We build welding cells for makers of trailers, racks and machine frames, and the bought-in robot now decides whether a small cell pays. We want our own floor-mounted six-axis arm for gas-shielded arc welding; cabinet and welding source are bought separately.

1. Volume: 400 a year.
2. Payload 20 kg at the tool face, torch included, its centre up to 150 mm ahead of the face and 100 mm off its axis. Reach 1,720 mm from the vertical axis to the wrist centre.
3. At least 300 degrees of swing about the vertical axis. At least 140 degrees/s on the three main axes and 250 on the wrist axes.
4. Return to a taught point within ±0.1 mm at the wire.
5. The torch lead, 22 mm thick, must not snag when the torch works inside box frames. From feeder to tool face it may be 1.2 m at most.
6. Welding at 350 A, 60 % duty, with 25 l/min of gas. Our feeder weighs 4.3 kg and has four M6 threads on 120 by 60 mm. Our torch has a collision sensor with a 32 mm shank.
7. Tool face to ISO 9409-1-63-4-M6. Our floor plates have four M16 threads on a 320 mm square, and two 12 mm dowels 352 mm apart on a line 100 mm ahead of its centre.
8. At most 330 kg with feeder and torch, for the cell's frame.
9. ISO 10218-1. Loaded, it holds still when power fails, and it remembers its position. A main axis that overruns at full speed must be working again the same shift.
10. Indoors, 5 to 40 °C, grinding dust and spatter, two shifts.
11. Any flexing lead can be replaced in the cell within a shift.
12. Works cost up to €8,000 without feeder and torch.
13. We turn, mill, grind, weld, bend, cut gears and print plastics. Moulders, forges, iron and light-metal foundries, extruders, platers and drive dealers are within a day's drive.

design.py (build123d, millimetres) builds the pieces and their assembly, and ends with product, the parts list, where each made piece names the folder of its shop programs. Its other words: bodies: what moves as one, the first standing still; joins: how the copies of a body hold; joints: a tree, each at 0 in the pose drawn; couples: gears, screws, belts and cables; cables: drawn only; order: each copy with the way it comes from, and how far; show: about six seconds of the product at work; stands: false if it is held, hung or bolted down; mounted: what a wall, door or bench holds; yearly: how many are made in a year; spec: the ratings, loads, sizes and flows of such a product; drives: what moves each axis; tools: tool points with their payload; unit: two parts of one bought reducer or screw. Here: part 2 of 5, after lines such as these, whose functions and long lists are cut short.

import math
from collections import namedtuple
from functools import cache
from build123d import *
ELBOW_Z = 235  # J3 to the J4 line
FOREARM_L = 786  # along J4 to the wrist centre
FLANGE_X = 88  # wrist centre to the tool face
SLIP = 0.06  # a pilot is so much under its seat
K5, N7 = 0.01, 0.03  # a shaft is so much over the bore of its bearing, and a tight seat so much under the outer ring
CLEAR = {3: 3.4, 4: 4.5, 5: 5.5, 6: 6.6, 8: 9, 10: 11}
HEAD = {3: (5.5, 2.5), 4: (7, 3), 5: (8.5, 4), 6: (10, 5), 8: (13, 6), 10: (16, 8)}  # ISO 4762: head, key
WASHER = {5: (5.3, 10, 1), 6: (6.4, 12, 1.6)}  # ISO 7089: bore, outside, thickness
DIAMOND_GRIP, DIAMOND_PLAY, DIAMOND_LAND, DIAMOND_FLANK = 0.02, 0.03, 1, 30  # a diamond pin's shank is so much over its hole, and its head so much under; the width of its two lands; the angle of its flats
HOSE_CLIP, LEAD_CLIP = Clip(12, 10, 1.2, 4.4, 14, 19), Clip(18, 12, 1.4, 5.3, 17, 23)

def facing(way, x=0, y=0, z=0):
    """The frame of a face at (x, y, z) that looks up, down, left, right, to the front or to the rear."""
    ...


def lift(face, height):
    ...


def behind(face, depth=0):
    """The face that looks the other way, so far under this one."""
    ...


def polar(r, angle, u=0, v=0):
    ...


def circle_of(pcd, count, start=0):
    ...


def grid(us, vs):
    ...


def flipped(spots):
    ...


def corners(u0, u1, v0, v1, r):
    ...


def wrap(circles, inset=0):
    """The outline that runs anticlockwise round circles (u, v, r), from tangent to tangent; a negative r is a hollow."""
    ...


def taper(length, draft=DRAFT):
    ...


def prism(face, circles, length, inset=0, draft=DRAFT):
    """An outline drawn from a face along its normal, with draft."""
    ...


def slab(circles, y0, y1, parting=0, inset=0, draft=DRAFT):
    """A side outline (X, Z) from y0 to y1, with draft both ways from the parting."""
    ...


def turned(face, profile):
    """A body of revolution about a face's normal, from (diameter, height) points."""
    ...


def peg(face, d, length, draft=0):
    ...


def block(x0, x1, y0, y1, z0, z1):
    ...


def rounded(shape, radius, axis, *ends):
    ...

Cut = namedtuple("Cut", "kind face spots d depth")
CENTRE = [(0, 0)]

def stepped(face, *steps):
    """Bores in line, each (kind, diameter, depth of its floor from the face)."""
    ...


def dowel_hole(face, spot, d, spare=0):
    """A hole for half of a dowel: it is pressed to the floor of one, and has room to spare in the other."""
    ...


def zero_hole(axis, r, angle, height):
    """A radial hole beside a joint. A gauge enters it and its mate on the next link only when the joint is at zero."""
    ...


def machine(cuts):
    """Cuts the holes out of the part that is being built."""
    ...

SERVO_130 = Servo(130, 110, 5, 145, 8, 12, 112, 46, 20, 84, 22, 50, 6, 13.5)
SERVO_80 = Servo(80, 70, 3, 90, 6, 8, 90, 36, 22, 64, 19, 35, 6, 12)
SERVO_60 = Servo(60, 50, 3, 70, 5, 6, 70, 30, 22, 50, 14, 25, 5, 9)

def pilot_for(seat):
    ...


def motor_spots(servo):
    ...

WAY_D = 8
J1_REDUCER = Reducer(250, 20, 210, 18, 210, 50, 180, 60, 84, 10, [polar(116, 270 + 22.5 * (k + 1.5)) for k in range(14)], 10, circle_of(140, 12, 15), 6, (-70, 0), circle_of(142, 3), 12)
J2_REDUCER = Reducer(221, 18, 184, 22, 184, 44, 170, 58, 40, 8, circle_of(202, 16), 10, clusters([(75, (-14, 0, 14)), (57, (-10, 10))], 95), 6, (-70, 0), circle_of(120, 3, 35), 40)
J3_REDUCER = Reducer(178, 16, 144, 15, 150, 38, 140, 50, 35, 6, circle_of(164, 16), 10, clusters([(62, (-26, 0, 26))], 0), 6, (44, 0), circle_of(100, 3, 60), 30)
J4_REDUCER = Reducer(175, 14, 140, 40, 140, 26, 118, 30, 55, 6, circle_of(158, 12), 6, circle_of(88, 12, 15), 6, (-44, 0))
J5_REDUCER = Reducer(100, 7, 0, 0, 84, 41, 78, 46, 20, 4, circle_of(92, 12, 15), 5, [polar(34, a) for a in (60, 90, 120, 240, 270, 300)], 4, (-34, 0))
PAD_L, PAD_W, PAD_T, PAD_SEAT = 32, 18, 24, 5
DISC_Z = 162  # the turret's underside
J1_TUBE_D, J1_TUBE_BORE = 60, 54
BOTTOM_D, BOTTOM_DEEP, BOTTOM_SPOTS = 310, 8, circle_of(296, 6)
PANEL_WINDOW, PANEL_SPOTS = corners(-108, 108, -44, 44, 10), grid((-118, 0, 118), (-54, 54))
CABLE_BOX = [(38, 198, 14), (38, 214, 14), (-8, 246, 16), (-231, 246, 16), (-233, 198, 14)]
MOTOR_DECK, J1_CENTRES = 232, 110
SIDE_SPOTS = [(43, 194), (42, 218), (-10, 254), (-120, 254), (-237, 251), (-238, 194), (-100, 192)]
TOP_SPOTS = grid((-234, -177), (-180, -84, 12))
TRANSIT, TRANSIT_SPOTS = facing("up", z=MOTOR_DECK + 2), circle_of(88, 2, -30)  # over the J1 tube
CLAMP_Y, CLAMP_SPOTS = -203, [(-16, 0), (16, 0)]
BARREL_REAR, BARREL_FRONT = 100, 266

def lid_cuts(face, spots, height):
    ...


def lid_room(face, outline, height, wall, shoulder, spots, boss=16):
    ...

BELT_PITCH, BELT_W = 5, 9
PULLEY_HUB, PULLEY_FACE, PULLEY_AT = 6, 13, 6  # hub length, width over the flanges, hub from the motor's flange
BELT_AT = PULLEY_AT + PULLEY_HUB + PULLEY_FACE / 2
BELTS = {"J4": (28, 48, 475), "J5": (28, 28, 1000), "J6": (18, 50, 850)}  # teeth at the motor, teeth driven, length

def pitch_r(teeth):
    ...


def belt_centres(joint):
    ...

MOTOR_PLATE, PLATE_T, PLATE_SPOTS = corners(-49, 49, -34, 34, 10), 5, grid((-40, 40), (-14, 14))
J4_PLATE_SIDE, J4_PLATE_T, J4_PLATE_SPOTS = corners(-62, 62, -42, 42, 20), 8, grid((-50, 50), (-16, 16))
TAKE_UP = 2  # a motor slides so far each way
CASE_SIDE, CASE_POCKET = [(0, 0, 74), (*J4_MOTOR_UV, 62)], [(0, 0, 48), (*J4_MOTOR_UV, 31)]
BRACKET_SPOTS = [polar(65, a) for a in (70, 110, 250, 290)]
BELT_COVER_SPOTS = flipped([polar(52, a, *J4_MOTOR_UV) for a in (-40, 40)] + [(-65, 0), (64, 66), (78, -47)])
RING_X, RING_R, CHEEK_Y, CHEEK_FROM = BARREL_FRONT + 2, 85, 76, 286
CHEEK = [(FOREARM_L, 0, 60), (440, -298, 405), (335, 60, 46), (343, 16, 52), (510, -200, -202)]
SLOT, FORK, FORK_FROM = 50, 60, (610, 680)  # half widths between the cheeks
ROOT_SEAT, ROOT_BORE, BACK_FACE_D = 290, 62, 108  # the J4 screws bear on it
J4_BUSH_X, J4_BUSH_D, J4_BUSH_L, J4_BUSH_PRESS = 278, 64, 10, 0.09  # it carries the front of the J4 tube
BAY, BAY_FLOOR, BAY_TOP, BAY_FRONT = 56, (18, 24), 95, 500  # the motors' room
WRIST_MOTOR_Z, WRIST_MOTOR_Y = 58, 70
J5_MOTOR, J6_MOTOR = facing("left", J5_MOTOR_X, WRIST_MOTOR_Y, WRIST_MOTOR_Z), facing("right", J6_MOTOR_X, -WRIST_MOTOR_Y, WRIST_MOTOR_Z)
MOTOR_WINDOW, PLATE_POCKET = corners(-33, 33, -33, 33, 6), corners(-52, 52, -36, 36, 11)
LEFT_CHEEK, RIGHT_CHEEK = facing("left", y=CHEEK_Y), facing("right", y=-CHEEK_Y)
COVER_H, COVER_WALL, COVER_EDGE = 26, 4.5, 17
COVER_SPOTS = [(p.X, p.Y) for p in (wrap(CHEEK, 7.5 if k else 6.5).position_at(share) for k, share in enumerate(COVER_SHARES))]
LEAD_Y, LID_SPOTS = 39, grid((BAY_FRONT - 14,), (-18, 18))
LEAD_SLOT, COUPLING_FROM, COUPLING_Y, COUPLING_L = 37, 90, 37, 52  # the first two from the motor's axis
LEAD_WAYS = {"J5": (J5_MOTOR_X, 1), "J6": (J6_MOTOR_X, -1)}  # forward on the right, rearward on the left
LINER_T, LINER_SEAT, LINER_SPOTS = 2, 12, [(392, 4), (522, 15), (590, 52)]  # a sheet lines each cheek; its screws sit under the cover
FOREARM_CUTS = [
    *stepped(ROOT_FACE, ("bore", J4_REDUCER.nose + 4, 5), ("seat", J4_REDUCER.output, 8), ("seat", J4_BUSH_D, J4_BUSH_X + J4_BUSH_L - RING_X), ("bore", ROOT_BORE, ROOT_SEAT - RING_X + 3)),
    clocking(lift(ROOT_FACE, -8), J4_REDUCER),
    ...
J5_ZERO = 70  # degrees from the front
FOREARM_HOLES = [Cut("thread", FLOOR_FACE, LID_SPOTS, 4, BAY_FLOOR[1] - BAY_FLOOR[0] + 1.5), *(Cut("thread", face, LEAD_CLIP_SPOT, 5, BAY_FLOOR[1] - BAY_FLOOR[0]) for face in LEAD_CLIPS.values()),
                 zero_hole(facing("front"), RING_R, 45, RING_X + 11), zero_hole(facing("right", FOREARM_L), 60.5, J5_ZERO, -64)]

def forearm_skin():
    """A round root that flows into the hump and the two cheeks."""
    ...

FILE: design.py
@cache
def forearm_room():
    """The slot for the torch lead, the fork, and the motors' room with its two windows and the holes for their leads."""
    plan = [(FOREARM_L + 90, -FORK + 5, 5), (FOREARM_L + 90, FORK - 5, 5), (FORK_FROM[1], FORK - 100, 100), (FORK_FROM[0], SLOT + 100, -100),
            (ROOT_SEAT + 48, SLOT - 42, 42), (ROOT_SEAT + 48, 42 - SLOT, 42), (FORK_FROM[0], -SLOT - 100, -100), (FORK_FROM[1], 100 - FORK, 100)]
    with BuildPart() as room:
        add(prism(facing("up", z=-110), plan, 240, draft=0))
        add(block(ROOT_SEAT, BAY_FRONT, -100, 100, BAY_FLOOR[0], 140), mode=Mode.SUBTRACT)
        add(prism(facing("front", ROOT_SEAT + 14), corners(-BAY, BAY, BAY_FLOOR[1], BAY_TOP, 4), BAY_FRONT - ROOT_SEAT - 19, draft=0)
            & slab(corners(ROOT_SEAT + 14, BAY_FRONT + 30, -30, BAY_TOP, 20), -BAY, BAY, draft=0))
        for x, way in LEAD_WAYS.values():
            add(prism(facing("up", x + way * LEAD_SLOT, -way * LEAD_Y, BAY_FLOOR[0] - 2), [(-7, 0, 10), (7, 0, 10)], 10, draft=0))
        add(prism(facing("front", BAY_FRONT - 10), corners(4 - SLOT, SLOT - 4, BAY_FLOOR[1] + 1, BAY_TOP - 3, 4), 20, draft=0))
        add(turned(facing("front"), [(0, ROOT_SEAT + 2), (116, ROOT_SEAT + 2), (116, ROOT_SEAT + 16), (96, ROOT_SEAT + 24), (0, ROOT_SEAT + 24)]))
        add(block(ROOT_SEAT + 4, ROOT_SEAT + 60, 0.5 - SLOT, SLOT - 0.5, -48, BAY_FLOOR[0] - 0.5))
        for face in (J5_MOTOR, J6_MOTOR):
            add(prism(lift(face, -18), MOTOR_WINDOW, 29, draft=0))
    return room.part


def make_forearm():
    with BuildPart() as forearm:
        add(forearm_skin())
        add(forearm_room(), mode=Mode.SUBTRACT)
        add(peg(facing("front", ROOT_SEAT), BACK_FACE_D, 3), mode=Mode.SUBTRACT)  # back-faced for the J4 screws
        for face in (J5_MOTOR, J6_MOTOR):
            add(prism(face, PLATE_POCKET, CHEEK_Y - WRIST_MOTOR_Y, draft=0), mode=Mode.SUBTRACT)
        machine([*FOREARM_CUTS, *FOREARM_HOLES])
    return forearm.part


COVER_CUTS = lid_cuts(RIGHT_CHEEK, COVER_SPOTS, COVER_H)


def cover_skin():
    return rounded(prism(RIGHT_CHEEK, CHEEK, COVER_H, draft=3), COVER_EDGE, Axis.Y, 0)


def cover_room():
    return lid_room(RIGHT_CHEEK, CHEEK, COVER_H, COVER_WALL, COVER_EDGE, COVER_SPOTS)


@cache
def make_right_cover():
    with BuildPart() as cover:
        add(cover_skin())
        add(cover_room(), mode=Mode.SUBTRACT)
        machine(COVER_CUTS)
    return cover.part


def make_left_cover():
    return mirror(make_right_cover(), Plane.XZ)


# ---------------------------------------------------------------- wrist
WRIST_Y, PASSAGE, HEAD_R, HEAD_FROM, HEAD_X = 58, 20, 57, 37, 72
J6_BEARING_X, NIP = (61, 74), 0.2  # the wrist ring and the tool flange stand off their seats by the nip, so that their screws clamp the bearing's rings
TOWER_R, DRUM_R, SHAFT_Y = 45, 53, -42  # gear tower, reducer drum, line of the pinion shaft
GEAR_ROOM_X, SHAFT_SEAT_X = 44.5, 17.5  # the floor of the spur gears' room; the mouth of the pinion shaft's bearing seat
BEVEL_POCKET, BEVEL_DEEP = corners(-10, SHAFT_SEAT_X, -19, 19, 7), 35  # the bevel gear goes in through it
SHAFT_SLOT, SHAFT_SLOT_DEEP = [(-22, 0, 6), (0, 0, 6)], 8  # it takes away the skin between the trunnion's seat and the pinion shaft's bore
EARS = [polar(68, 45), polar(68, 225)]
RING_SIDE = [(*EARS[0], 8), (0, 0, HEAD_R), (*EARS[1], 8), (0, 0, HEAD_R)]
RING_SPOTS = [polar(51, a) for a in (105, 165, 285, 345)]
TRUNNION_PILOT, TRUNNION_REACH, TRUNNION_SPOTS = 48, 3, [polar(29, a) for a in (40, 140, 220, 320)]
HEAD_FACE_J6, TOWER_FACE, DRUM_FACE = facing("front", HEAD_X), facing("right", y=-WRIST_Y), facing("left", y=WRIST_Y)
SHAFT_BORE, SHAFT_CAP_D = facing("rear", -TOWER_R, SHAFT_Y), 26
J5_OUTPUT_Y, J5_SCREW_Y = CHEEK_Y - 1 - J5_REDUCER.face, 22
J6_BORES = stepped(HEAD_FACE_J6, ("seat", 90, HEAD_X - J6_BEARING_X[0]), ("bore", 82, HEAD_X - GEAR_ROOM_X), ("seat", 52, HEAD_X - GEAR_ROOM_X + 4), ("bore", 47, HEAD_X - HEAD_FROM + 4))
DRUM_BORES = stepped(DRUM_FACE, ("bore", J5_REDUCER.nose + 1, WRIST_Y - J5_OUTPUT_Y - 4.5), ("seat", J5_REDUCER.output, WRIST_Y - J5_OUTPUT_Y))
WRIST_CUTS = [
    *J6_BORES, *DRUM_BORES,
    Cut("tap", HEAD_FACE_J6, EARS, 5, 9),
    Cut("tap", HEAD_FACE_J6, RING_SPOTS, 4, 12),
    Cut("seat", TOWER_FACE, CENTRE, TRUNNION_PILOT, TRUNNION_REACH + 0.2),
    Cut("tap", TOWER_FACE, TRUNNION_SPOTS, 4, 10),
    Cut("bore", TOWER_FACE, J5_REDUCER.out_spots, 10.5, WRIST_Y + J5_SCREW_Y),  # a driver reaches the J5 screws through these
    Cut("drill", facing("left", y=J5_OUTPUT_Y), flipped(J5_REDUCER.out_spots), CLEAR[5], J5_OUTPUT_Y - J5_SCREW_Y),
    dowel_hole(facing("left", y=J5_OUTPUT_Y), J5_REDUCER.dowel_spot, J5_REDUCER.dowel),  # J5's pin is pressed in here, as no anvil gets behind that reducer's output
    Cut("seat", SHAFT_BORE, CENTRE, SHAFT_CAP_D, TOWER_R - 6),
    *stepped(lift(SHAFT_BORE, -TOWER_R - SHAFT_SEAT_X), ("seat", 24 - K5, GEAR_ROOM_X - SHAFT_SEAT_X), ("bore", 19, J6_BEARING_X[0] - SHAFT_SEAT_X)),
]
# Grease goes in at the tower, through both gear rooms and the open bearings between them, and out at the head
WRIST_PORTS = [(TOWER_FACE * Rot(0, 0, 150) * facing("front", TOWER_R, 0, -20), 28), (facing("down", 53, 0, -HEAD_R - 0.5), 20)]
WRIST_HOLES = [*(cut for face, wall in WRIST_PORTS for cut in (Cut("tap", face, CENTRE, 6, 9), Cut("drill", face, CENTRE, 4, wall))),
               zero_hole(facing("right"), DRUM_R, J5_ZERO, -46), zero_hole(facing("front"), HEAD_R, 270, 65)]  # the J6 gauge's other pin is the tool dowel


@cache
def wrist_skin():
    with BuildPart() as skin:
        add(turned(facing("front"), [(0, 6), (80, 6), (2 * HEAD_R - 6, 40), (2 * HEAD_R, 52), (2 * HEAD_R, HEAD_X), (0, HEAD_X)]))
        add(prism(lift(HEAD_FACE_J6, -18), RING_SIDE, 18, inset=-0.5, draft=0) & turned(facing("front"), [(0, 55), (110, 55), (160, 60), (160, HEAD_X + 1), (0, HEAD_X + 1)]))
        add(rounded(peg(lift(TOWER_FACE, PASSAGE - WRIST_Y), 2 * TOWER_R, WRIST_Y - PASSAGE), 4, Axis.Y, 0, -1))
        add(rounded(peg(lift(DRUM_FACE, PASSAGE - WRIST_Y), 2 * DRUM_R, WRIST_Y - PASSAGE), 4, Axis.Y, 0, -1))
        add(peg(facing("front", 0, SHAFT_Y), 31, 54))
    return skin.part


def wrist_room():
    """The gap between tower and drum, in which the torch lead bends."""
    return prism(facing("up", z=-62), corners(-62, HEAD_FROM, -PASSAGE - 0.01, PASSAGE + 0.01, 5), 124, draft=0)


def make_wrist_body():
    with BuildPart() as wrist:
        add(wrist_skin())
        add(wrist_room(), mode=Mode.SUBTRACT)
        add(prism(lift(TOWER_FACE, -BEVEL_DEEP), BEVEL_POCKET, BEVEL_DEEP, draft=0), mode=Mode.SUBTRACT)
        add(prism(lift(TOWER_FACE, -SHAFT_SLOT_DEEP), SHAFT_SLOT, SHAFT_SLOT_DEEP, draft=0), mode=Mode.SUBTRACT)
        machine([*WRIST_CUTS, *WRIST_HOLES])
    return wrist.part


# ---------------------------------------------------------------- gears and shafts
# The J6 spur pair runs as hobbed and hardened. Its 0.1 of backlash takes 0.13 of centre error and run-out; with the shimmed bevels' it is 12 minutes at the flange, +-0.08 at the nozzle.
Gear = namedtuple("Gear", "module teeth shift backlash")  # backlash: each tooth is thinned by that share of the module
J1_PINION, J1_WHEEL = Gear(2, 26, 0, 0.06), Gear(2, 84, 0, 0.06)
J6_PINION, J6_WHEEL = Gear(1, 14, 0.4, 0.05), Gear(1, 70, -0.4, 0.05)
BEVEL_PINION, BEVEL_WHEEL, BEVEL_FACE = Gear(1.25, 14, 0.3, 0.02), Gear(1.25, 28, -0.3, 0.02), 6.5
KEY_ROOM = 0.3  # over a key


def tip_d(gear):
    return gear.module * (gear.teeth + 2 + 2 * gear.shift)


def involute(gear):
    """(radius, half the tooth's angle) at the root, and at five points of the involute up to the tip."""
    pressure = math.radians(20)
    base, tip = gear.module * gear.teeth / 2 * math.cos(pressure), tip_d(gear) / 2
    root = tip - 2.25 * gear.module
    at_base = (math.pi / 2 + 2 * gear.shift * math.tan(pressure) - gear.backlash) / gear.teeth + math.tan(pressure) - pressure
    start = max(base, root)
    rolls = [(r, math.acos(min(base / r, 1))) for r in (root, *(start + share * (tip - start) for share in (0, 0.1, 0.3, 0.6, 1)))]
    return [(r, math.degrees(at_base - math.tan(roll) + roll)) for r, roll in rolls]


def tooth_edges(rise, fall):
    """A tooth from root to root, through the points of its two flanks."""
    edges = [Edge.make_line(rise[-1], fall[-1])]
    for side in (rise, fall):
        edges += [Edge.make_three_point_arc(*side[1:4]), Edge.make_three_point_arc(*side[3:])]
        if side[0] != side[1]:
            edges.append(Edge.make_line(*side[:2]))
    return edges


def teeth_of(gear):
    """The outline of a spur gear with a tooth on +X."""
    points, step, edges = involute(gear), 360 / gear.teeth, []
    for k in range(gear.teeth):
        rise, fall = ([Vector(*polar(r, k * step + side * half)) for r, half in points] for side in (-1, 1))
        edges += [*tooth_edges(rise, fall), Edge.make_line(fall[0], polar(points[0][0], (k + 1) * step - points[0][1]))]
    return Face(Wire(edges))


def keyway(width, top, z0, z1):
    return block(0, top, -width / 2, width / 2, z0, z1)


def radial(r, z):
    return facing("front", r, 0, z)


def tube(d, bore, z0, z1):
    return [(bore, z0), (d, z0), (d, z1), (bore, z1)]


# Turned pieces are given as (diameter, z) profiles; gear blanks run to the tips of their teeth.
J1_PINION_Z = (10, 26, 50)  # hub, teeth, end, from the motor's flange
J1_PINION_BLANK = [(22, 10.5), (23, 10), (39, 10), (40, 10.5), (40, 26), (tip_d(J1_PINION), 26), (tip_d(J1_PINION), 50), (22, 50)]
J1_PINION_CUTS = [Cut("thread", radial(20, 18), CENTRE, 6, 9)]
J1_WHEEL_Z, J1_WHEEL_FACE, J1_WHEEL_SPOTS = DISC_Z + 22, 20, circle_of(75, 6)
J1_WHEEL_BLANK = [(64, 3), (84, 3), (84, 0.5), (85, 0), (tip_d(J1_WHEEL), 0), (tip_d(J1_WHEEL), J1_WHEEL_FACE), (96, J1_WHEEL_FACE), (96, 23), (90 + K5, 23), (90 + K5, 35.5), (89, 36), (85, 36), (85, 28), (64, 28)]
J1_WHEEL_CUTS = [Cut("drill", facing("up", z=28), J1_WHEEL_SPOTS, CLEAR[5], 26)]
J6_TEETH_X, SHAFT_D, PIN_X = (GEAR_ROOM_X, 60), 12, 14.25  # both J6 shafts have that diameter
SHAFT_SEAT = SHAFT_D + K5  # on so small a shaft, that is m5
J6_SHAFT_BLANK = [(0, 7.5), (SHAFT_D - 1, 7.5), (SHAFT_SEAT, 8), (SHAFT_SEAT, J6_TEETH_X[0]), (tip_d(J6_PINION), J6_TEETH_X[0]), (tip_d(J6_PINION), J6_TEETH_X[1]), (0, J6_TEETH_X[1])]
J6_SHAFT_CUTS = [Cut("drill", radial(SHAFT_D / 2, PIN_X), CENTRE, 3, SHAFT_D + 1)]
PASSAGE_D, SEAL_LAND = 40, 45  # the way of the torch lead through J4 and J6; the inner seal runs on the spindle's tail
SPINDLE_TEETH, FLANGE_REAR, SPINDLE_SPOTS, SPINDLE_DOWEL = (45, 60), 71, circle_of(52, 8, 22.5), (-25, 0)
SPINDLE_END = FLANGE_REAR - NIP
SPINDLE_BLANK = [(PASSAGE_D, HEAD_FROM + 1), (PASSAGE_D + 2, HEAD_FROM), (SEAL_LAND - 1, HEAD_FROM), (SEAL_LAND, HEAD_FROM + 1.5), (SEAL_LAND, SPINDLE_TEETH[0]), (tip_d(J6_WHEEL), SPINDLE_TEETH[0]),
                 (tip_d(J6_WHEEL), SPINDLE_TEETH[1]), (66, SPINDLE_TEETH[1]), (66, J6_BEARING_X[0]), (60 + K5, J6_BEARING_X[0]), (60 + K5, SPINDLE_END - 0.5), (59, SPINDLE_END), (PASSAGE_D, SPINDLE_END)]
SPINDLE_CUTS = [Cut("tap", facing("up", z=SPINDLE_END), SPINDLE_SPOTS, 4, 10), dowel_hole(facing("up", z=SPINDLE_END), SPINDLE_DOWEL, 4)]
TOOL_PCD, TOOL_PILOT = 63, 40  # tool face to ISO 9409-1-63-4-M6: 80 across, pilot 40 H7, dowel 6 H7
TOOL_SPOTS, TOOL_DOWEL = circle_of(TOOL_PCD, 4), polar(TOOL_PCD / 2, 45)
TOOL_FLANGE = [(TOOL_PILOT, FLANGE_REAR), (59, FLANGE_REAR), (59.97, FLANGE_REAR + 0.5), (59.97, J6_BEARING_X[1]), (68, J6_BEARING_X[1]), (68, 75), (78, 75), (80, 77), (80, FLANGE_X - 0.5), (79, FLANGE_X),
               (TOOL_PILOT + 1, FLANGE_X), (TOOL_PILOT, FLANGE_X - 0.5)]
TOOL_FACE = facing("up", z=FLANGE_X)
TOOL_CUTS = [Cut("bore", TOOL_FACE, SPINDLE_SPOTS, 7.4, 5), Cut("drill", lift(TOOL_FACE, -5), SPINDLE_SPOTS, CLEAR[4], FLANGE_X - FLANGE_REAR - 5),
             Cut("tap", TOOL_FACE, TOOL_SPOTS, 6, 8), dowel_hole(TOOL_FACE, TOOL_DOWEL, 6), dowel_hole(facing("down", z=FLANGE_REAR), SPINDLE_DOWEL, 4, 1)]
CROSS_Z, TRUNNION_END = (4.5, 19.5), 27.5  # the cross shaft's bearings, from the tower's face
TRUNNION = [(33, -TRUNNION_REACH), (TRUNNION_PILOT - 0.6, -TRUNNION_REACH), (TRUNNION_PILOT - 0.03, 0.3 - TRUNNION_REACH), (TRUNNION_PILOT - 0.03, 0), (69, 0), (70 + K5, 0.5), (70 + K5, 14), (75, 14), (75, 17), (36, 17), (36, TRUNNION_END),
            (28, TRUNNION_END), (28, CROSS_Z[0] + 10.5), (29, CROSS_Z[0] + 10), (32 - K5, CROSS_Z[0] + 10), (32 - K5, 0.5 - TRUNNION_REACH)]
TRUNNION_CUTS = [Cut("bore", facing("up", z=17), TRUNNION_SPOTS, 7.5, 5), Cut("drill", facing("up", z=12), TRUNNION_SPOTS, CLEAR[4], 12)]
SHAFT_BEARING_X = (18, 24, 31.5)  # ball bearing, spacers, needle bearing
SPACER_L = SHAFT_BEARING_X[2] - SHAFT_BEARING_X[1]
CROSS_SPACER, SHAFT_SPACER = tube(16, SHAFT_D + 0.1, 0, 5), tube(15.5, SHAFT_D + 0.1, 0, SPACER_L)
OUTER_SPACER = tube(23.9, 20, 0, SPACER_L)  # a drift on the ball bearing's outer ring presses the needle bearing home through it
SHIM = tube(18, SHAFT_D + 0.1, 0, 0.5)  # DIN 988, chosen to set the bevels' backlash
J1_TUBE = [(J1_TUBE_BORE + 2, 84), (J1_TUBE_D - 2, 84), (J1_TUBE_D, 87), (J1_TUBE_D, 220.5), (66, 220.5), (66, 222), (J1_TUBE_D + 0.05, 222), (J1_TUBE_D + 0.05, MOTOR_DECK - 1),
           (J1_TUBE_D - 1, MOTOR_DECK), (J1_TUBE_BORE + 2, MOTOR_DECK), (J1_TUBE_BORE, MOTOR_DECK - 1), (J1_TUBE_BORE, 85)]
SEALING_CAP = [(0, 0), (SHAFT_CAP_D, 0), (SHAFT_CAP_D, 6.5), (SHAFT_CAP_D - 4, 6.5), (SHAFT_CAP_D - 4, 2), (0, 2)]
J1_LINER_BORE, J1_LINER_Z = 50, (82, TRANSIT.position.Z)  # it turns with the tube, and the transit holds it down by its flange
J1_LINER = [(J1_LINER_BORE + 2, J1_LINER_Z[0]), (J1_TUBE_BORE - 0.6, J1_LINER_Z[0]), (J1_TUBE_BORE - 0.2, J1_LINER_Z[0] + 1), (J1_TUBE_BORE - 0.2, MOTOR_DECK), (J1_TUBE_D, MOTOR_DECK), (J1_TUBE_D, J1_LINER_Z[1]),
            (J1_LINER_BORE + 2, J1_LINER_Z[1]), (J1_LINER_BORE, J1_LINER_Z[1] - 1), (J1_LINER_BORE, J1_LINER_Z[0] + 3)]
BELT_COVER_T, BELT_COVER_INSET = 3, 0.5  # its edge stands so far inside the case's
J4_TUBE_L, J4_TUBE_SPOTS, FLANGE_T = 219, circle_of(55, 3, 90), 3
J4_TUBE = [(PASSAGE_D, -J4_TUBE_L), (43, -J4_TUBE_L), (44, 0.5 - J4_TUBE_L), (44, 0), (66, 0), (66, FLANGE_T), (PASSAGE_D + 4, FLANGE_T), (PASSAGE_D, 1)]
J4_TUBE_CUTS = [Cut("drill", facing("up", z=FLANGE_T), J4_TUBE_SPOTS, CLEAR[3], FLANGE_T)]
J4_BUSH = [(45.5, 0), (J4_BUSH_D + J4_BUSH_PRESS, 0), (J4_BUSH_D + J4_BUSH_PRESS, J4_BUSH_L - 0.5), (J4_BUSH_D - 1, J4_BUSH_L), (44.3, J4_BUSH_L), (44.3, 0.6)]


def turned_piece(profile, cuts=()):
    with BuildPart() as piece:
        with BuildSketch(Plane.XZ):
            Polygon(*((d / 2, z) for d, z in profile), align=None)
        revolve(axis=Axis.Z)
        if cuts:
            machine(cuts)
    return piece.part


def tooth_gaps(gear, z0, z1):
    return Solid.extrude(Pos(0, 0, z0) * (Face(Wire.make_circle(tip_d(gear) / 2 + 1)) - teeth_of(gear)), (0, 0, z1 - z0))


def make_j1_pinion():
    with BuildPart() as pinion:
        add(turned_piece(J1_PINION_BLANK, J1_PINION_CUTS))
        add(keyway(SERVO_130.key, SERVO_130.key_top + KEY_ROOM, J1_PINION_Z[0], J1_PINION_Z[2]), mode=Mode.SUBTRACT)  # ISO 773
        add(tooth_gaps(J1_PINION, *J1_PINION_Z[1:]), mode=Mode.SUBTRACT)
    return pinion.part


def make_centre_gear():
    with BuildPart() as gear:
        add(turned_piece(J1_WHEEL_BLANK, J1_WHEEL_CUTS))
        add(tooth_gaps(J1_WHEEL, 0, J1_WHEEL_FACE), mode=Mode.SUBTRACT)
    return gear.part


def make_pinion_shaft():
    with BuildPart() as shaft:
        add(turned_piece(J6_SHAFT_BLANK, J6_SHAFT_CUTS))
        add(tooth_gaps(J6_PINION, *J6_TEETH_X), mode=Mode.SUBTRACT)
    return shaft.part


def make_spindle():
    with BuildPart() as spindle:
        add(turned_piece(SPINDLE_BLANK, SPINDLE_CUTS))
        add(tooth_gaps(J6_WHEEL, *SPINDLE_TEETH), mode=Mode.SUBTRACT)
    return spindle.part


def make_tool_flange():
    return turned_piece(TOOL_FLANGE, TOOL_CUTS)


def make_trunnion():
    return turned_piece(TRUNNION, TRUNNION_CUTS)


def make_cross_spacer():
    return turned_piece(CROSS_SPACER)


def make_shaft_spacer():
    return turned_piece(SHAFT_SPACER)


def make_outer_spacer():
    return turned_piece(OUTER_SPACER)


def make_j1_tube():
    return turned_piece(J1_TUBE)


def make_j1_liner():
    return turned_piece(J1_LINER)


def make_j4_tube():
    return turned_piece(J4_TUBE, J4_TUBE_CUTS)


def make_j4_bush():
    return turned_piece(J4_BUSH)


def bevel(wheel, mate, back):
    """A straight bevel gear with its apex at the origin and a tooth on +X; back: its profile behind the teeth, to the toe."""
    cone, reach = math.atan2(wheel.teeth, mate.teeth), wheel.module * math.hypot(wheel.teeth, mate.teeth) / 2
    virtual = wheel._replace(teeth=wheel.teeth / math.cos(cone))
    points, toe, mid = involute(virtual), 1 - BEVEL_FACE / reach, virtual.teeth * wheel.module / 2
    heel = lambda up, aside=0: Vector(reach * math.sin(cone) + up * math.cos(cone), aside, reach * math.cos(cone) - up * math.sin(cone))
    half, sections = [(points[0][0] - 0.4, points[0][1]), *points[1:]], []
    for share in (toe + 0.004, 0.996):
        rise, fall = ([heel(u - mid, v) * share for u, v in (polar(r, side * a) for r, a in half)] for side in (-1, 1))
        sections.append(Wire([*tooth_edges(rise, fall), Edge.make_line(fall[0], rise[0])]))
    root = heel(points[0][0] - mid)
    with BuildPart() as gear:
        add(turned(Location(), [(2 * root.X * toe, root.Z * toe), (2 * root.X, root.Z), *back, (back[-1][0], root.Z * toe)]))
        with PolarLocations(0, wheel.teeth):
            add(Solid.make_loft(sections, ruled=True))
    return gear.part


KEY_B, KEY_L, KEY_TOP, KEY_FROM = 4, 8, 7.5, 45  # DIN 6885 B, in the bevel pinion's shaft


def make_bevel_pinion(key_angle):
    with BuildPart() as pinion:
        add(bevel(BEVEL_PINION, BEVEL_WHEEL, [(16, 18.6), (16, 20), (SHAFT_SEAT, 20), (SHAFT_SEAT, 43.5), (SHAFT_D, 44.5), (SHAFT_D, 53), (SHAFT_D - 1, 53.5), (0, 53.5)]))
        add(Rot(0, 0, key_angle) * Pos(KEY_TOP - KEY_B, 0) * keyway(KEY_B, KEY_B, KEY_FROM, KEY_FROM + KEY_L + 1), mode=Mode.SUBTRACT)
    return pinion.part


def make_key():
    with BuildPart() as key:
        add(keyway(KEY_B, KEY_B, 0, KEY_L))
        chamfer(key.edges().filter_by(Axis.Z), 0.2)
    return key.part


def make_bevel_gear():
    with BuildPart() as gear:
        add(bevel(BEVEL_WHEEL, BEVEL_PINION, [(31, 11.5), (18, 11.5), (18, 17), (15, 17), (15, SHAFT_BEARING_X[0]), (SHAFT_D, SHAFT_BEARING_X[0])]))
        machine([Cut("drill", radial(10, PIN_X), CENTRE, 3, 20)])
    return gear.part


# ---------------------------------------------------------------- pulleys and belts
BELT_SINK, GROOVE_W, GROOVE_DEEP = 0.57, 3, 2.16  # pitch line over the pulley's teeth; grooves


def pulley_d(teeth):
    return round(2 * (pitch_r(teeth) - BELT_SINK), 2)


def grooves(teeth, z0, z1):
    with BuildPart() as cutters:
        with BuildSketch(Plane.XY.offset(z0)):
            with PolarLocations(pulley_d(teeth) / 2 - GROOVE_DEEP + GROOVE_W, teeth):
                SlotOverall(2 * GROOVE_W, GROOVE_W)
        extrude(amount=z1 - z0)
    return cutters.part


@cache
def make_pulley(teeth, flanged=True, servo=SERVO_60):
    """Stock HTD 5M pulley with keyway and an M4 set screw over the key. Only the motors' pulleys have flanges, so a belt slides onto the driven one."""
    d, z0, z1, bore, top = pulley_d(teeth), PULLEY_HUB, PULLEY_HUB + PULLEY_FACE, servo.shaft, servo.key_top
    outside = [(d + 4.5, z0), (d + 4.5, z0 + 1), (d, z0 + 1), (d, z1 - 1), (d + 4.5, z1 - 1), (d + 4.5, z1)] if flanged else [(d, z0), (d, z1)]
    with BuildPart() as pulley:
        add(turned(Location(), [(bore, 0), (2 * top + 8, 0), (2 * top + 8, z0), *outside, (bore, z1)]))
        add(grooves(teeth, z0 + flanged, z1 - flanged), mode=Mode.SUBTRACT)
        add(keyway(servo.key, top + 0.2, 0, z1), mode=Mode.SUBTRACT)
        machine([Cut("thread", radial(top + 4, PULLEY_HUB / 2), CENTRE, 4, 6)])
    return pulley.part


# The driven J6 pulley is a cup over the trunnion's nose, so that its belt runs near the outer bearing.
CUP_Z, CUP_HUB, CUP_TEETH, CUP_D = 22, 6.5, (3.5, 15), pulley_d(BELTS["J6"][1])  # from the tower's face; the others from its own rim
CUP = [(66, 0), (CUP_D, 0), (CUP_D, CUP_TEETH[1]), (SHAFT_D, CUP_TEETH[1]), (SHAFT_D, CUP_HUB + 0.5), (SHAFT_D + 1, CUP_HUB), (66, CUP_HUB)]
CUP_SCREW_Z = (CUP_HUB + CUP_TEETH[1]) / 2
CUP_CUTS = [Cut("bore", radial(CUP_D / 2, CUP_SCREW_Z), CENTRE, 4.5, CUP_D / 2 - 16), Cut("thread", radial(16, CUP_SCREW_Z), CENTRE, 4, 10)]


def make_pulley_50():
    with BuildPart() as pulley:
        add(turned_piece(CUP, CUP_CUTS))
        add(grooves(BELTS["J6"][1], *CUP_TEETH), mode=Mode.SUBTRACT)
        add(keyway(KEY_B, KEY_TOP + KEY_ROOM, CUP_HUB, CUP_TEETH[1]), mode=Mode.SUBTRACT)  # DIN 6885
    return pulley.part


def belt_path(joint, s, out):
    """The point so far along the pitch line and so far outside it; the motor's axis is the origin, the driven axis on +X."""
    (r1, r2), centres = map(pitch_r, BELTS[joint][:2]), belt_centres(joint)
    lean = math.asin((r1 - r2) / centres)
    run, arc, first = centres * math.cos(lean), r2 * (math.pi - 2 * lean), 90 - math.degrees(lean)
    if s < run:
        return polar(s, first - 90, *polar(r1 + out, first))
    if s < run + arc:
        return polar(r2 + out, first - math.degrees((s - run) / r2), centres)
    if s < 2 * run + arc:
        return polar(s - run - arc, -first - 90, *polar(r2 + out, -first, centres))
    return polar(r1 + out, -first - math.degrees((s - 2 * run - arc) / r1))


def groove_angles(joint):
    """Where a groove of each pulley lies when the belt is on."""
    length, centres = BELTS[joint][2], belt_centres(joint)
    u1, v1 = belt_path(joint, length - BELT_PITCH / 2, 0)
    u2, v2 = belt_path(joint, (math.ceil(centres / BELT_PITCH) + 1.5) * BELT_PITCH, 0)
    return math.degrees(math.atan2(v1, u1)), math.degrees(math.atan2(v2, u2 - centres))


def make_belt(joint):
    teeth, length = BELTS[joint][:2], BELTS[joint][2]
    tooth = [(-1.3, 0.04 - BELT_SINK), (-0.8, -2.35), (0.8, -2.35), (1.3, 0.04 - BELT_SINK)]
    inside = [belt_path(joint, (k + 0.5) * BELT_PITCH + along, out) for k in range(length // BELT_PITCH) for along, out in tooth]
    back = wrap([(0, 0, pitch_r(teeth[0]) + 1.2), (belt_centres(joint), 0, pitch_r(teeth[1]) + 1.2)])
    with BuildPart() as belt:
        extrude(Pos(0, 0, BELT_AT - BELT_W / 2) * Face(back, [Wire.make_polygon(inside)]), amount=BELT_W, dir=(0, 0, 1))
    return belt.part


# The J4 sleeve, from the reducer's input end rearward: pilot, inner flange, bearing seat, shoulder, teeth.
SLEEVE_X, SLEEVE_SPOTS, SLEEVE_TEETH = BARREL_FRONT - 68, circle_of(55, 6), (106, 118)
SLEEVE = [(65, -4), (69, -4), (69.8, -3.5), (69.8, 90), (70 + K5, 91), (70 + K5, 101), (pulley_d(48), 101), (pulley_d(48), SLEEVE_TEETH[1]), (64, SLEEVE_TEETH[1]), (64, 6), (47, 6), (47, 0), (64, 0), (64, -3.5)]

SLEEVE_CUTS = [Cut("drill", behind(Location()), SLEEVE_SPOTS, CLEAR[4], 6)]


def make_sleeve_pulley():
    with BuildPart() as sleeve:
        add(turned_piece(SLEEVE, SLEEVE_CUTS))
        add(grooves(BELTS["J4"][1], *SLEEVE_TEETH), mode=Mode.SUBTRACT)
    return sleeve.part


# ---------------------------------------------------------------- sheet pieces
# Each is an outline with round holes (spots, diameter), tapped holes (spots, thread) and other cut-outs, on z = 0.
Sheet = namedtuple("Sheet", "thick outline holes tapped windows", defaults=[(), ()])
Socket = namedtuple("Socket", "at flange screws shell")  # MIL-DTL-5015 flange sockets, shells 36 and 28
POWER_SOCKET, SIGNAL_SOCKET = SOCKETS = Socket((-76, 0), 63.5, 49.2, 52), Socket((-17, 0), 50.8, 39.7, 41)
SOCKET_SPOTS = [(s.at[0] + a * s.screws / 2, s.at[1] + b * s.screws / 2) for s in SOCKETS for a, b in grid((-1, 1), (-1, 1))]
WELD_SOCKET, GAS_UNION, EARTH_STUD = (24, 24), (24, -12), (-46, -36)
COMB_SPOTS, COMB_STANDOFF = grid((-98, 2), (-37, 37)), 35
BOARD_PLUG, BOARD_AT, BOARD_SIZE, BOARD_T, BOARD_SPOTS, STANDOFF = (-24, 0), (72, 0), (68, 76), 1.6, grid((-29, 29), (-33, 33)), 25
BOARD_CELL, CELL_PEGS = (8, 25), [(6, -2.75), (-6, -49.2)]  # AA holder, Keystone 2460
HATCH_U = BOARD_AT[0] + BOARD_CELL[0]  # the cell faces outward, and is changed through a hatch
HATCH, HATCH_SPOTS = corners(HATCH_U - 19, HATCH_U + 19, -31, 30, 5), [(HATCH_U, -38), (HATCH_U, 38)]
ENTRY_X, ENTRY_T = -206, 17  # a split frame on the top plate takes the leads with their plugs on
ENTRY_SIDE, ENTRY_SLOT, ENTRY_SPOTS = corners(ENTRY_X - 20, ENTRY_X + 20, -120, 2, 5), corners(ENTRY_X - 12, ENTRY_X + 12, -102, -16, 6), [(ENTRY_X, -112), (ENTRY_X, -6)]
ENTRY_HOLES = {"weld": (ENTRY_X, -28), "signal": (ENTRY_X, -52), "power A": (ENTRY_X, -70), "power B": (ENTRY_X, -88)}
SIDE_GLAND, SIDE_PLUG, GLAND_THREAD = (-205, 223), (-88, 230), 25
CONNECTOR_PLATE = Sheet(3, corners(-128, 128, -62, 62, 6), [(PANEL_SPOTS, CLEAR[5]), *(([s.at], s.shell + 1) for s in SOCKETS), ([WELD_SOCKET, GAS_UNION], 20.5), ([EARTH_STUD], 6)],
                        [(SOCKET_SPOTS, 3), ([(BOARD_AT[0] + a, BOARD_AT[1] + b) for a, b in BOARD_SPOTS], 3), (COMB_SPOTS + HATCH_SPOTS, 5)], [HATCH])
BATTERY_LID = Sheet(1.5, corners(HATCH_U - 25, HATCH_U + 25, -46, 46, 5), [(HATCH_SPOTS, CLEAR[5])])
BOTTOM_PLATE = Sheet(2, corners(-BOTTOM_D / 2 + 1, BOTTOM_D / 2 - 1, -BOTTOM_D / 2 + 1, BOTTOM_D / 2 - 1, BOTTOM_D / 2 - 1), [(BOTTOM_SPOTS, CLEAR[5])])
SIDE_PLATE = Sheet(3, CABLE_BOX, [(SIDE_SPOTS, CLEAR[5]), ([SIDE_GLAND], GLAND_THREAD + 0.3), ([SIDE_PLUG], 20)])
TOP_PLATE = Sheet(3, corners(-242, -168, -190, 22, 7), [(TOP_SPOTS, CLEAR[5])], [(ENTRY_SPOTS, 5)], [ENTRY_SLOT])
CHEEK_LINER = Sheet(LINER_T, [(346, -26, 6), (*CHEEK[-1][:2], CHEEK[-1][2] - 3), (602, -8, 6), (602, 68, 6), (512, 82, 6), (502, 21, -4), (346, 11, 6)], [], [(LINER_SPOTS, 3)])
BELT_COVER = Sheet(BELT_COVER_T, [(u, -v, r - BELT_COVER_INSET) for u, v, r in CASE_SIDE], [(BELT_COVER_SPOTS, CLEAR[4]), (flipped(BRACKET_SPOTS), CLEAR[8]), (CENTRE, 44.5)], [(J4_TUBE_SPOTS, 3)])


def slotted_plate(servo, thick, outline, spots, hook, du, dv):
    """A motor plate whose slots let the belt be tensioned, with a spring balance hooked into one of two holes."""
    clear = CLEAR[servo.screw]
    slots = [[(u - du, v - dv, clear / 2), (u + du, v + dv, clear / 2)] for u, v in spots]
    return Sheet(thick, outline, [(CENTRE, servo.pilot + 0.3), ([(-hook, 0), (hook, 0)], clear)], [(motor_spots(servo), servo.screw)], slots)


WRIST_PLATE = slotted_plate(SERVO_60, PLATE_T, MOTOR_PLATE, PLATE_SPOTS, 41, TAKE_UP, 0)
J4_MOTOR_PLATE = slotted_plate(SERVO_80, J4_PLATE_T, J4_PLATE_SIDE, J4_PLATE_SPOTS, 50, 0, TAKE_UP)


def sheet_outline(sheet):
    return Wire.make_circle(sheet.outline[0][2]) if len(set(sheet.outline)) == 1 else wrap(sheet.outline)


def sheet_piece(sheet):
    with BuildPart() as piece:
        extrude(Face(sheet_outline(sheet), [wrap(window) for window in sheet.windows]), amount=sheet.thick, dir=(0, 0, 1))
        machine([Cut("drill", facing("up", z=sheet.thick), spots, d, sheet.thick) for spots, d in (*sheet.holes, *sheet.tapped)])
    return piece.part


def make_connector_plate():
    return sheet_piece(CONNECTOR_PLATE)


def make_bottom_plate():
    return sheet_piece(BOTTOM_PLATE)


def make_side_plate():
    return sheet_piece(SIDE_PLATE)


def make_top_plate():
    return sheet_piece(TOP_PLATE)


def make_battery_lid():
    return sheet_piece(BATTERY_LID)


def make_cheek_liner():
    return sheet_piece(CHEEK_LINER)


def make_belt_cover():
    return sheet_piece(BELT_COVER)


def make_wrist_motor_plate():
    return sheet_piece(WRIST_PLATE)


def make_j4_motor_plate():
    return sheet_piece(J4_MOTOR_PLATE)


# Angles: a foot along -X on z = 0 and an upright whose outside is x = 0, bent at an inner radius; holes are (along, across, diameter).
Angle = namedtuple("Angle", "thick radius half foot upright corner foot_holes upright_holes")
SHELF_Z, FEEDER_SPOTS = 139, grid((-390, -270), (-30, 30))
BRACKET = Angle(8, 12, 52, 430, ELBOW_Z - SHELF_Z + 76, 12, [(-u, v, CLEAR[6]) for u, v in FEEDER_SPOTS],
                [(ELBOW_Z - SHELF_Z, 0, 70), *((ELBOW_Z - SHELF_Z + v, u, CLEAR[8]) for u, v in BRACKET_SPOTS)])
BRACKET_CLAMP = facing("rear", -BRACKET.thick, -44, 61) * Rot(0, 0, 90)  # the welding cable crosses to it where the lower arm never comes
BRACKET_TAPS = Cut("thread", BRACKET_CLAMP, CLAMP_SPOTS, 5, BRACKET.thick)
LID_X = BAY_FRONT + 3
MOTOR_LID = Angle(1.5, 1.5, SLOT - 3, 26, BAY_TOP - BAY_FLOOR[0] + 2, 4, [(LID_X - u, v, CLEAR[4]) for u, v in LID_SPOTS], [])


def angle_piece(angle):
    t = angle.thick
    with BuildPart() as piece:
        with BuildSketch(Plane.XZ) as section:
            Polygon((0, 0), (0, angle.upright), (-t, angle.upright), (-t, t), (-angle.foot, t), (-angle.foot, 0), align=None)
            fillet(section.vertices().sort_by_distance((0, 0, 0))[0], angle.radius + t)
            fillet(section.vertices().sort_by_distance((-t, t, 0))[0], angle.radius)
        extrude(amount=angle.half, both=True)
        fillet([*piece.edges().filter_by(Axis.Z).group_by(Axis.X)[0], *piece.edges().filter_by(Axis.X).group_by(Axis.Z)[-1]], angle.corner)
        machine([*(Cut("drill", facing("up", z=t), [(-a, b)], d, t) for a, b, d in angle.foot_holes), *(Cut("drill", facing("front"), [(b, a)], d, t) for a, b, d in angle.upright_holes)])
    return piece.part


def make_feeder_bracket():
    with BuildPart() as bracket:
        add(angle_piece(BRACKET))
        machine([BRACKET_TAPS])
    return bracket.part


def make_motor_lid():
    return angle_piece(MOTOR_LID)


# ---------------------------------------------------------------- milled pieces
PAD_SIDE = corners(-PAD_L / 2, PAD_L / 2, -PAD_W / 2, PAD_W / 2, 1)
PAD_CUTS = [Cut("bore", facing("up", z=PAD_T), CENTRE, 7.5, PAD_T - PAD_SEAT), Cut("drill", facing("up", z=PAD_SEAT), CENTRE, CLEAR[4], PAD_SEAT)]
RING_FRONT = 82
RING_T = RING_FRONT - HEAD_X - NIP
RING_TOP = facing("up", z=RING_T)
RING_CUTS = [*stepped(RING_TOP, ("seat", 92, 5), ("bore", 83, RING_T)), Cut("bore", RING_TOP, RING_SPOTS, 7.4, 4.2), Cut("drill", lift(RING_TOP, -4.2), RING_SPOTS, CLEAR[4], RING_T - 4.2),
             Cut("bore", RING_TOP, EARS, 9, 5), Cut("drill", lift(RING_TOP, -5), EARS, CLEAR[5], RING_T - 5),
             Cut("seat", facing("down"), CENTRE, 90, J6_BEARING_X[1] - HEAD_X - NIP)]  # it is centred by the bearing, and bears on its outer ring
WELD_CABLE_D, CLAMP_H, CLAMP_SIDE = 16, 22, corners(-23, 23, -8, 8, 4)
CLAMP_SEAT = WELD_CABLE_D - 1.5  # it squeezes the sheath
CLAMP_CUTS = [Cut("bore", facing("up", z=CLAMP_H), CLAMP_SPOTS, 9, 5), Cut("drill", facing("up", z=CLAMP_H - 5), CLAMP_SPOTS, CLEAR[5], CLAMP_H - 5)]
HOLDER_D, HOLDER_Z, HOLDER_LEG, HOLDER_PILOT, SHANK_D = 78, (14, 78, 112), -18.5, 4, 32  # ring, window, clamp block
HOLDER_SIDE = [(5, -6, 18), (5, 6, 18), (-4, 6, 18), (-29, 2, 6), (-29, -2, 6), (-4, -6, 18)]
HOLDER_SPOTS, HOLDER_GRIP, HOLDER_SEAT = circle_of(TOOL_PCD, 4, 45), facing("left", 0, 24, 95), 8
TORCH_KEY, SHANK_FLAT = (-21, 0), 15  # a dowel clocks the torch, and the set screw bears on a flat of its shank
HOLDER_CUTS = [Cut("seat", facing("up", z=HOLDER_Z[2]), CENTRE, SHANK_D, HOLDER_Z[2] - HOLDER_Z[1]), dowel_hole(facing("up", z=HOLDER_Z[2]), TORCH_KEY, 4),
               Cut("bore", facing("down", z=-HOLDER_PILOT), CENTRE, 35, HOLDER_PILOT + HOLDER_Z[0]), Cut("bore", facing("up", z=HOLDER_Z[0]), HOLDER_SPOTS, 10.6, HOLDER_Z[0] - HOLDER_SEAT),
               Cut("drill", facing("down"), HOLDER_SPOTS, CLEAR[6], HOLDER_SEAT), dowel_hole(facing("down"), (TOOL_PCD / 2, 0), 6, 1), Cut("thread", HOLDER_GRIP, CENTRE, 8, 10)]


def plate_piece(outline, thick, cuts):
    with BuildPart() as piece:
        extrude(Face(wrap(outline)), amount=thick, dir=(0, 0, 1))
        machine(cuts)
    return piece.part


def make_stop_pad():
    return plate_piece(PAD_SIDE, PAD_T, PAD_CUTS)


def make_wrist_ring():
    return plate_piece(RING_SIDE, RING_T, RING_CUTS)


def make_cable_clamp():
    with BuildPart() as clamp:
        add(plate_piece(CLAMP_SIDE, CLAMP_H, CLAMP_CUTS))
        with BuildSketch(Plane.XZ):
            SlotOverall(2 * CLAMP_SEAT, WELD_CABLE_D, rotation=90)
        extrude(amount=10, both=True, mode=Mode.SUBTRACT)
    return clamp.part


def make_torch_bracket():
    ring, window, top = HOLDER_Z
    with BuildPart() as bracket:
        extrude(Pos(0, 0, ring) * Face(wrap(HOLDER_SIDE)), amount=top - ring, dir=(0, 0, 1))
        add(block(HOLDER_LEG, 40, -40, 40, ring, window), mode=Mode.SUBTRACT)
        add(turned(Location(), [(0, -HOLDER_PILOT), (TOOL_PILOT - SLIP - 1, -HOLDER_PILOT), (TOOL_PILOT - SLIP, 0.5 - HOLDER_PILOT), (TOOL_PILOT - SLIP, 0), (HOLDER_D, 0), (HOLDER_D, ring), (0, ring)]))
        machine(HOLDER_CUTS)
    return bracket.part


def make_battery_board():
    """Keeps the encoders' turn counts while the cabinet is off."""
    with BuildPart() as board:
        with BuildSketch():
            Rectangle(*BOARD_SIZE)
            with Locations(*BOARD_SPOTS):
                Circle(1.6, mode=Mode.SUBTRACT)
            with Locations(BOARD_CELL), Locations(*CELL_PEGS):
                Circle(1.3, mode=Mode.SUBTRACT)
        extrude(amount=BOARD_T)
    return board.part


# ---------------------------------------------------------------- servo motors: the flange's face is z = 0 and the shaft points to +z
def motor_section(servo, z0, z1):
    """The square frame with its corners scalloped for the screws, and cooling grooves."""
    with BuildPart() as frame:
        with BuildSketch(Plane.XY.offset(z0)):
            RectangleRounded(servo.frame, servo.frame, 0.22 * servo.frame)
            with Locations(*motor_spots(servo)):
                Circle(HEAD[servo.screw][0] / 2 + 2, mode=Mode.SUBTRACT)
            with PolarLocations(servo.frame / 2, 4), GridLocations(1, servo.frame / 6, 1, 3):
                Rectangle(servo.frame / 30, servo.frame / 22, mode=Mode.SUBTRACT)
        extrude(amount=z1 - z0)
    return frame.part


def sockets(servo):
    """Power and encoder sockets of the large motors: face, thread, plug diameter."""
    return [(facing("rear", -servo.frame / 2 - 4, 0, -servo.stator - servo.brake / 2), 20, 28), (facing("rear", -servo.cap / 2 - 4, 0, -servo.stator - servo.brake - servo.encoder / 2), 12, 18)]


@cache
def make_stator(servo):
    with BuildPart() as stator:
        add(prism(facing("up", z=-servo.flange), corners(-servo.frame / 2, servo.frame / 2, -servo.frame / 2, servo.frame / 2, servo.frame / 14), servo.flange, draft=0))
        add(motor_section(servo, -servo.stator, -servo.flange))
        add(turned(Location(), [(0, 0), (pilot_for(servo.pilot), 0), (pilot_for(servo.pilot), servo.boss - 0.5), (servo.pilot - 1, servo.boss), (0, servo.boss)]))
        machine([Cut("drill", Location(), motor_spots(servo), CLEAR[servo.screw], servo.flange), Cut("drill", Pos(0, 0, servo.boss), CENTRE, servo.shaft + 0.1, servo.boss + servo.stator),
                 Cut("bore", Pos(0, 0, -2 * servo.flange), CENTRE, servo.frame / 2 + 1, servo.stator - 3 * servo.flange)])
    return stator.part


@cache
def make_rotor(servo):
    """Shaft with its key, magnets, brake disc and code disc."""
    d, disc, tail = servo.shaft, -servo.stator - servo.brake / 2, -servo.stator - servo.brake - 7
    ends = (-2 * servo.flange - 0.1, servo.flange - servo.stator + 0.1)
    with BuildPart() as rotor:
        add(turned(Location(), [(0, servo.reach), (d - 1, servo.reach), (d, servo.reach - 0.5), (d, ends[0]), (servo.frame / 2, ends[0]), (servo.frame / 2, ends[1]), (d, ends[1]), (d, disc + 2),
                                (0.6 * servo.frame, disc + 2), (0.6 * servo.frame, disc - 2), (d, disc - 2), (d, tail + 1), (0.6 * servo.cap, tail + 1), (0.6 * servo.cap, tail), (0, tail)]))
        add(keyway(servo.key, servo.key_top, servo.boss + 2, servo.reach - 1))
    return rotor.part


@cache
def make_brake(servo):
    with BuildPart() as brake:
        add(motor_section(servo, -servo.stator - servo.brake, -servo.stator))
        machine([Cut("drill", Pos(0, 0, -servo.stator), CENTRE, servo.shaft + 1, servo.brake), Cut("bore", Pos(0, 0, 2.3 - servo.stator - servo.brake / 2), CENTRE, 0.6 * servo.frame + 2, 4.6)])
        if servo not in (SERVO_60, SERVO_80):
            face, thread, plug = sockets(servo)[0]
            add(turned(face, [(0, -10), (plug + 4, -10), (plug + 4, 0), (thread, 0), (thread, 10), (0, 10)]))
    return brake.part


@cache
def make_encoder(servo):
    rear = behind(Pos(0, 0, -servo.stator - servo.brake))
    with BuildPart() as encoder:
        add(turned(rear, [(0, 10), (servo.cap - 8, 10), (servo.cap - 8, 0), (servo.cap, 0), (servo.cap, servo.encoder - 3), (servo.cap - 6, servo.encoder), (0, servo.encoder)]))
        if servo == SERVO_60:
            add(turned(FLYING_LEAD, [(0, -9), (14, -9), (14, -2), (12, 0), (0, 0)]))
        elif servo == SERVO_80:
            add(turned(HYBRID, [(0, -4), (HYBRID_D, -4), (HYBRID_D, 0), (HYBRID_THREAD, 0), (HYBRID_THREAD, 6), (0, 6)]))
        else:
            face, thread, plug = sockets(servo)[1]
            add(turned(face, [(0, -7), (plug - 2, -7), (plug - 2, 0), (thread, 0), (thread, 10), (0, 10)]))
    return encoder.part


HYBRID, HYBRID_THREAD, HYBRID_D = facing("left", 0, SERVO_80.cap / 2 + 1, -SERVO_80.stator - SERVO_80.brake - 9), 15, 17  # the J4 motor's one socket, for power, brake and encoder
FLYING_LEAD = Rot(0, 0, 45) * facing("front", SERVO_60.cap / 2 + 5, 0, -LEAD_Y - WRIST_MOTOR_Y)  # a wrist motor's lead leaves toward a corner, where its window has room
HYBRID_OUTLET = facing("front", 26, 0, 24)
PLUG_L = 36


def make_plug(thread, d):
    return turned_piece([(thread, 0), (d, 0), (d, 14), (d - 4, 15), (d - 4, PLUG_L - 8), (d - 9, PLUG_L), (0, PLUG_L), (0, 10), (thread, 10)])


def make_hybrid_plug():
    with BuildPart() as plug:
        add(turned(Location(), [(HYBRID_THREAD, 0), (HYBRID_D, 0), (HYBRID_D, 31), (HYBRID_D - 4, 33), (0, 33), (0, 6), (HYBRID_THREAD, 6)]))
        add(turned(HYBRID_OUTLET, [(0, -26), (15, -26), (15, -3), (12, 0), (0, 0)]))
    return plug.part


def make_lead_coupling():
    """Both halves, locked."""
    d, half = LEAD_CLIP.d, COUPLING_L / 2
    return turned_piece([(0, -half), (12, -half), (d - 2, 6 - half), (d - 2, -12), (d, -11), (d, 11), (d - 2, 12), (d - 2, half - 6), (12, half), (0, half)])


# ---------------------------------------------------------------- reducers: the flange's seat is z = 0 and the output looks to +z
def carrier(reducer, play):
    inner, step = min(reducer.output, reducer.pilot or reducer.nose) - 24, reducer.thick + 2
    low, d = 4.1 - reducer.back - play, reducer.output + 2 * play
    return [(inner + 2 * play, low), (inner + 2 * play, step - play), (d, step - play), (d, step + 2 - play), (d + 3, step + 2 - play), (d + 3, step + 7 + play), (d, step + 7 + play)]


def make_reducer_case(reducer):
    pilot, nose = pilot_for(reducer.pilot), pilot_for(reducer.nose)
    rear = [(pilot - 1.6, -reducer.back), (pilot, 0.8 - reducer.back), (pilot, 0)] if reducer.pilot else []
    opening = carrier(reducer, 0)[0][0] - 4 if reducer.ways else reducer.bore + 0.2  # grease passes it
    with BuildPart() as case:
        add(turned(Location(), [(opening, -reducer.back), *rear, (reducer.flange, 0), (reducer.flange, reducer.thick), (nose, reducer.thick), (nose, reducer.front - 0.8),
                                (nose - 1.6, reducer.front), (reducer.output + 0.1, reducer.front), *carrier(reducer, 0.05)[::-1], (opening, 4.05 - reducer.back)]))
        machine([Cut("drill", Pos(0, 0, reducer.thick), reducer.spots, CLEAR[reducer.screw], reducer.thick)])
        if reducer in (J1_REDUCER, J2_REDUCER, J3_REDUCER):
            add(turned(Location(), tube(reducer.pilot + 2, reducer.pilot - 4, -9.7, -6.3)), mode=Mode.SUBTRACT)  # O-ring groove
    return case.part


def make_reducer_output(reducer):
    bore, collar, spigot = reducer.bore + 0.1, reducer.thick + 2, pilot_for(reducer.output)
    with BuildPart() as output:
        add(turned(Location(), [(bore, 4.1 - reducer.back), *carrier(reducer, 0), (reducer.output, reducer.front - 2), (spigot, reducer.front - 2), (spigot, reducer.face - 0.5), (spigot - 1, reducer.face),
                                (bore, reducer.face), (bore, collar + 5.05), (bore + 4, collar + 5.05), (bore + 4, collar - 0.05), (bore, collar - 0.05)]))
        face = Pos(0, 0, reducer.face)
        machine([Cut("drill", face, reducer.out_spots, reducer.out_screw, 2 * reducer.out_screw), dowel_hole(face, reducer.dowel_spot, reducer.dowel),
                 Cut("bore", face, reducer.ways, reducer.mouth, 12), Cut("drill", face, reducer.ways, WAY_D, reducer.face + reducer.back)])
    return output.part


def input_shaft(reducer, bore, z0, z1, end=()):
    d, collar = reducer.bore, reducer.thick + 2
    return turned(Location(), [(bore, z0), *(end or [(d - 1.6, z0), (d, z0 + 1.5)]), (d, collar), (d + 4, collar), (d + 4, collar + 5), (d, collar + 5), (d, z1), (bore, z1)])


def make_j1_input():
    with BuildPart() as sleeve:
        add(input_shaft(J1_REDUCER, 64, -25, 45, [(83, -25), (84, -24.5)]))
        machine([Cut("drill", facing("down", z=-25), J1_WHEEL_SPOTS, 5, 12)])
    return sleeve.part


def make_input_gear(reducer, servo, z0):
    with BuildPart() as gear:
        add(input_shaft(reducer, 0, z0, reducer.face - 12))
        machine([Cut("seat", facing("down", z=z0), CENTRE, servo.shaft, servo.reach - 2)])
        add(keyway(servo.key, servo.key_top + KEY_ROOM, z0, z0 + servo.reach - 2), mode=Mode.SUBTRACT)
    return gear.part


def make_j4_input():
    with BuildPart() as shaft:
        add(input_shaft(J4_REDUCER, 46, -48, 31, [(64, -48), (64, -40.4), (55, -40.4)]))
        machine([Cut("drill", facing("down", z=-48), SLEEVE_SPOTS, 4, 7)])
    return shaft.part


def make_j5_input():
    with BuildPart() as shaft:
        add(input_shaft(J5_REDUCER, 0, -20, 36, [(13, -20), (14, -19.5), (14, -1), (20, -1)]))
        add(keyway(5, 9, -19, -2))
    return shaft.part


def make_o_ring(reducer):
    return Solid.make_torus(reducer.pilot / 2 - 0.75, 1.25)


# ---------------------------------------------------------------- other bought parts
BEARINGS = {"J1": (90, 115, 13, 0.5), "J4": (70, 90, 10, 0.5), "J5": (70, 90, 10, 0.5), "J6": (60, 90, 13, 0.5),  # bore, outside, width, the inner ring's share of the section
            "cross": (12, 32, 10, 0.32), "belt": (12, 28, 8, 0.32), "shaft": (12, 24, 6, 0.32), "needle": (12, 24, 13, 0.5)}


@cache
def make_ring(size, outer):
    d, od, w, share = BEARINGS[size]
    split_d, ridge = d + share * (od - d), (od - d) / 7
    race = [(split_d + 0.1 * outer, z) if z else (split_d - ridge + 0.1 * outer, w / 2) for z in (0.3 * w, 0, 0.7 * w)]
    far = od if outer else d
    return turned_piece([(far, 0), (split_d + 0.1 * outer, 0), *race, (split_d + 0.1 * outer, w), (far, w)])


def make_seal(d, od, w):
    """Rotary lip seal, type A; its open side faces +z."""
    lip = min((od - d) / 3, 5)
    return turned_piece([(d + lip / 2, 0), (od, 0), (od, w), (od - lip, w), (od - lip, 1.5), (d + lip, 1.5), (d + lip, w - 1), (d + lip / 2, w - 1), (d, w - 1.8), (d, w - 2.4)])


def hexagon(across, z0, z1):
    return Solid.extrude(Face(Wire.make_polygon([(*polar(across / math.sqrt(3), 60 * k), z0) for k in range(6)])), (0, 0, z1 - z0))


@cache
def make_screw(m, length):
    """ISO 4762."""
    head, key = HEAD[m]
    with BuildPart() as screw:
        add(turned(Location(), [(0, -length), (m - 0.2 * m, -length), (m, 0.1 * m - length), (m, 0), (head, 0), (head, 0.9 * m), (head - 0.2 * m, m), (0, m)]))
        add(hexagon(key, 0.45 * m, m), mode=Mode.SUBTRACT)
    return screw.part


@cache
def make_set_screw(m, length):
    """ISO 4026."""
    with BuildPart() as screw:
        add(turned(Location(), [(0, -length), (0.7 * m, -length), (m, 0.15 * m - length), (m, 0), (0, 0)]))
        add(hexagon(m / 2, -0.4 * m, 0), mode=Mode.SUBTRACT)
    return screw.part


@cache
def make_dowel(d, length):
    return turned_piece([(0, 0), (0.8 * d, 0), (d, 0.1 * d), (d, length - 0.1 * d), (0.8 * d, length), (0, length)])


@cache
def make_diamond_pin(d, length):
    """Its shank is pressed in. The lands of its head face along Y, across the output's radius, so it only clocks the link, which the pilot centres."""
    tight, head, shank = d + DIAMOND_GRIP, d - DIAMOND_PLAY, length / 2
    waist = DIAMOND_LAND + taper(math.sqrt(head ** 2 - DIAMOND_LAND ** 2), DIAMOND_FLANK)
    tip = waist / taper(2, DIAMOND_FLANK)
    with BuildPart() as pin:
        add(turned_piece([(0, 0), (0.8 * d, 0), (tight, 0.1 * d), (tight, shank), (head, shank), (head, length - 0.1 * d), (0.8 * d, length), (0, length)]))
        with BuildSketch(Plane.XY.offset(shank)):
            Circle(d)
            Polygon((waist / 2, 0), (0, tip), (-waist / 2, 0), (0, -tip), align=None, mode=Mode.SUBTRACT)
        extrude(amount=length - shank, mode=Mode.SUBTRACT)
    return pin.part


@cache
def make_washer(m):
    bore, outside, thick = WASHER[m]
    return turned_piece(tube(outside, bore, 0, thick))


SERRATED_T = 0.6


@cache
def make_serrated_washer():
    """DIN 6798 A, M5, as tightened; its teeth cut through the coat. They are left off"""
    return turned_piece(tube(10, 5.3, 0, SERRATED_T))


def make_stud():
    return turned_piece([(0, 0), (6, 0), (6, 11.4), (4.8, 12), (0, 12)])
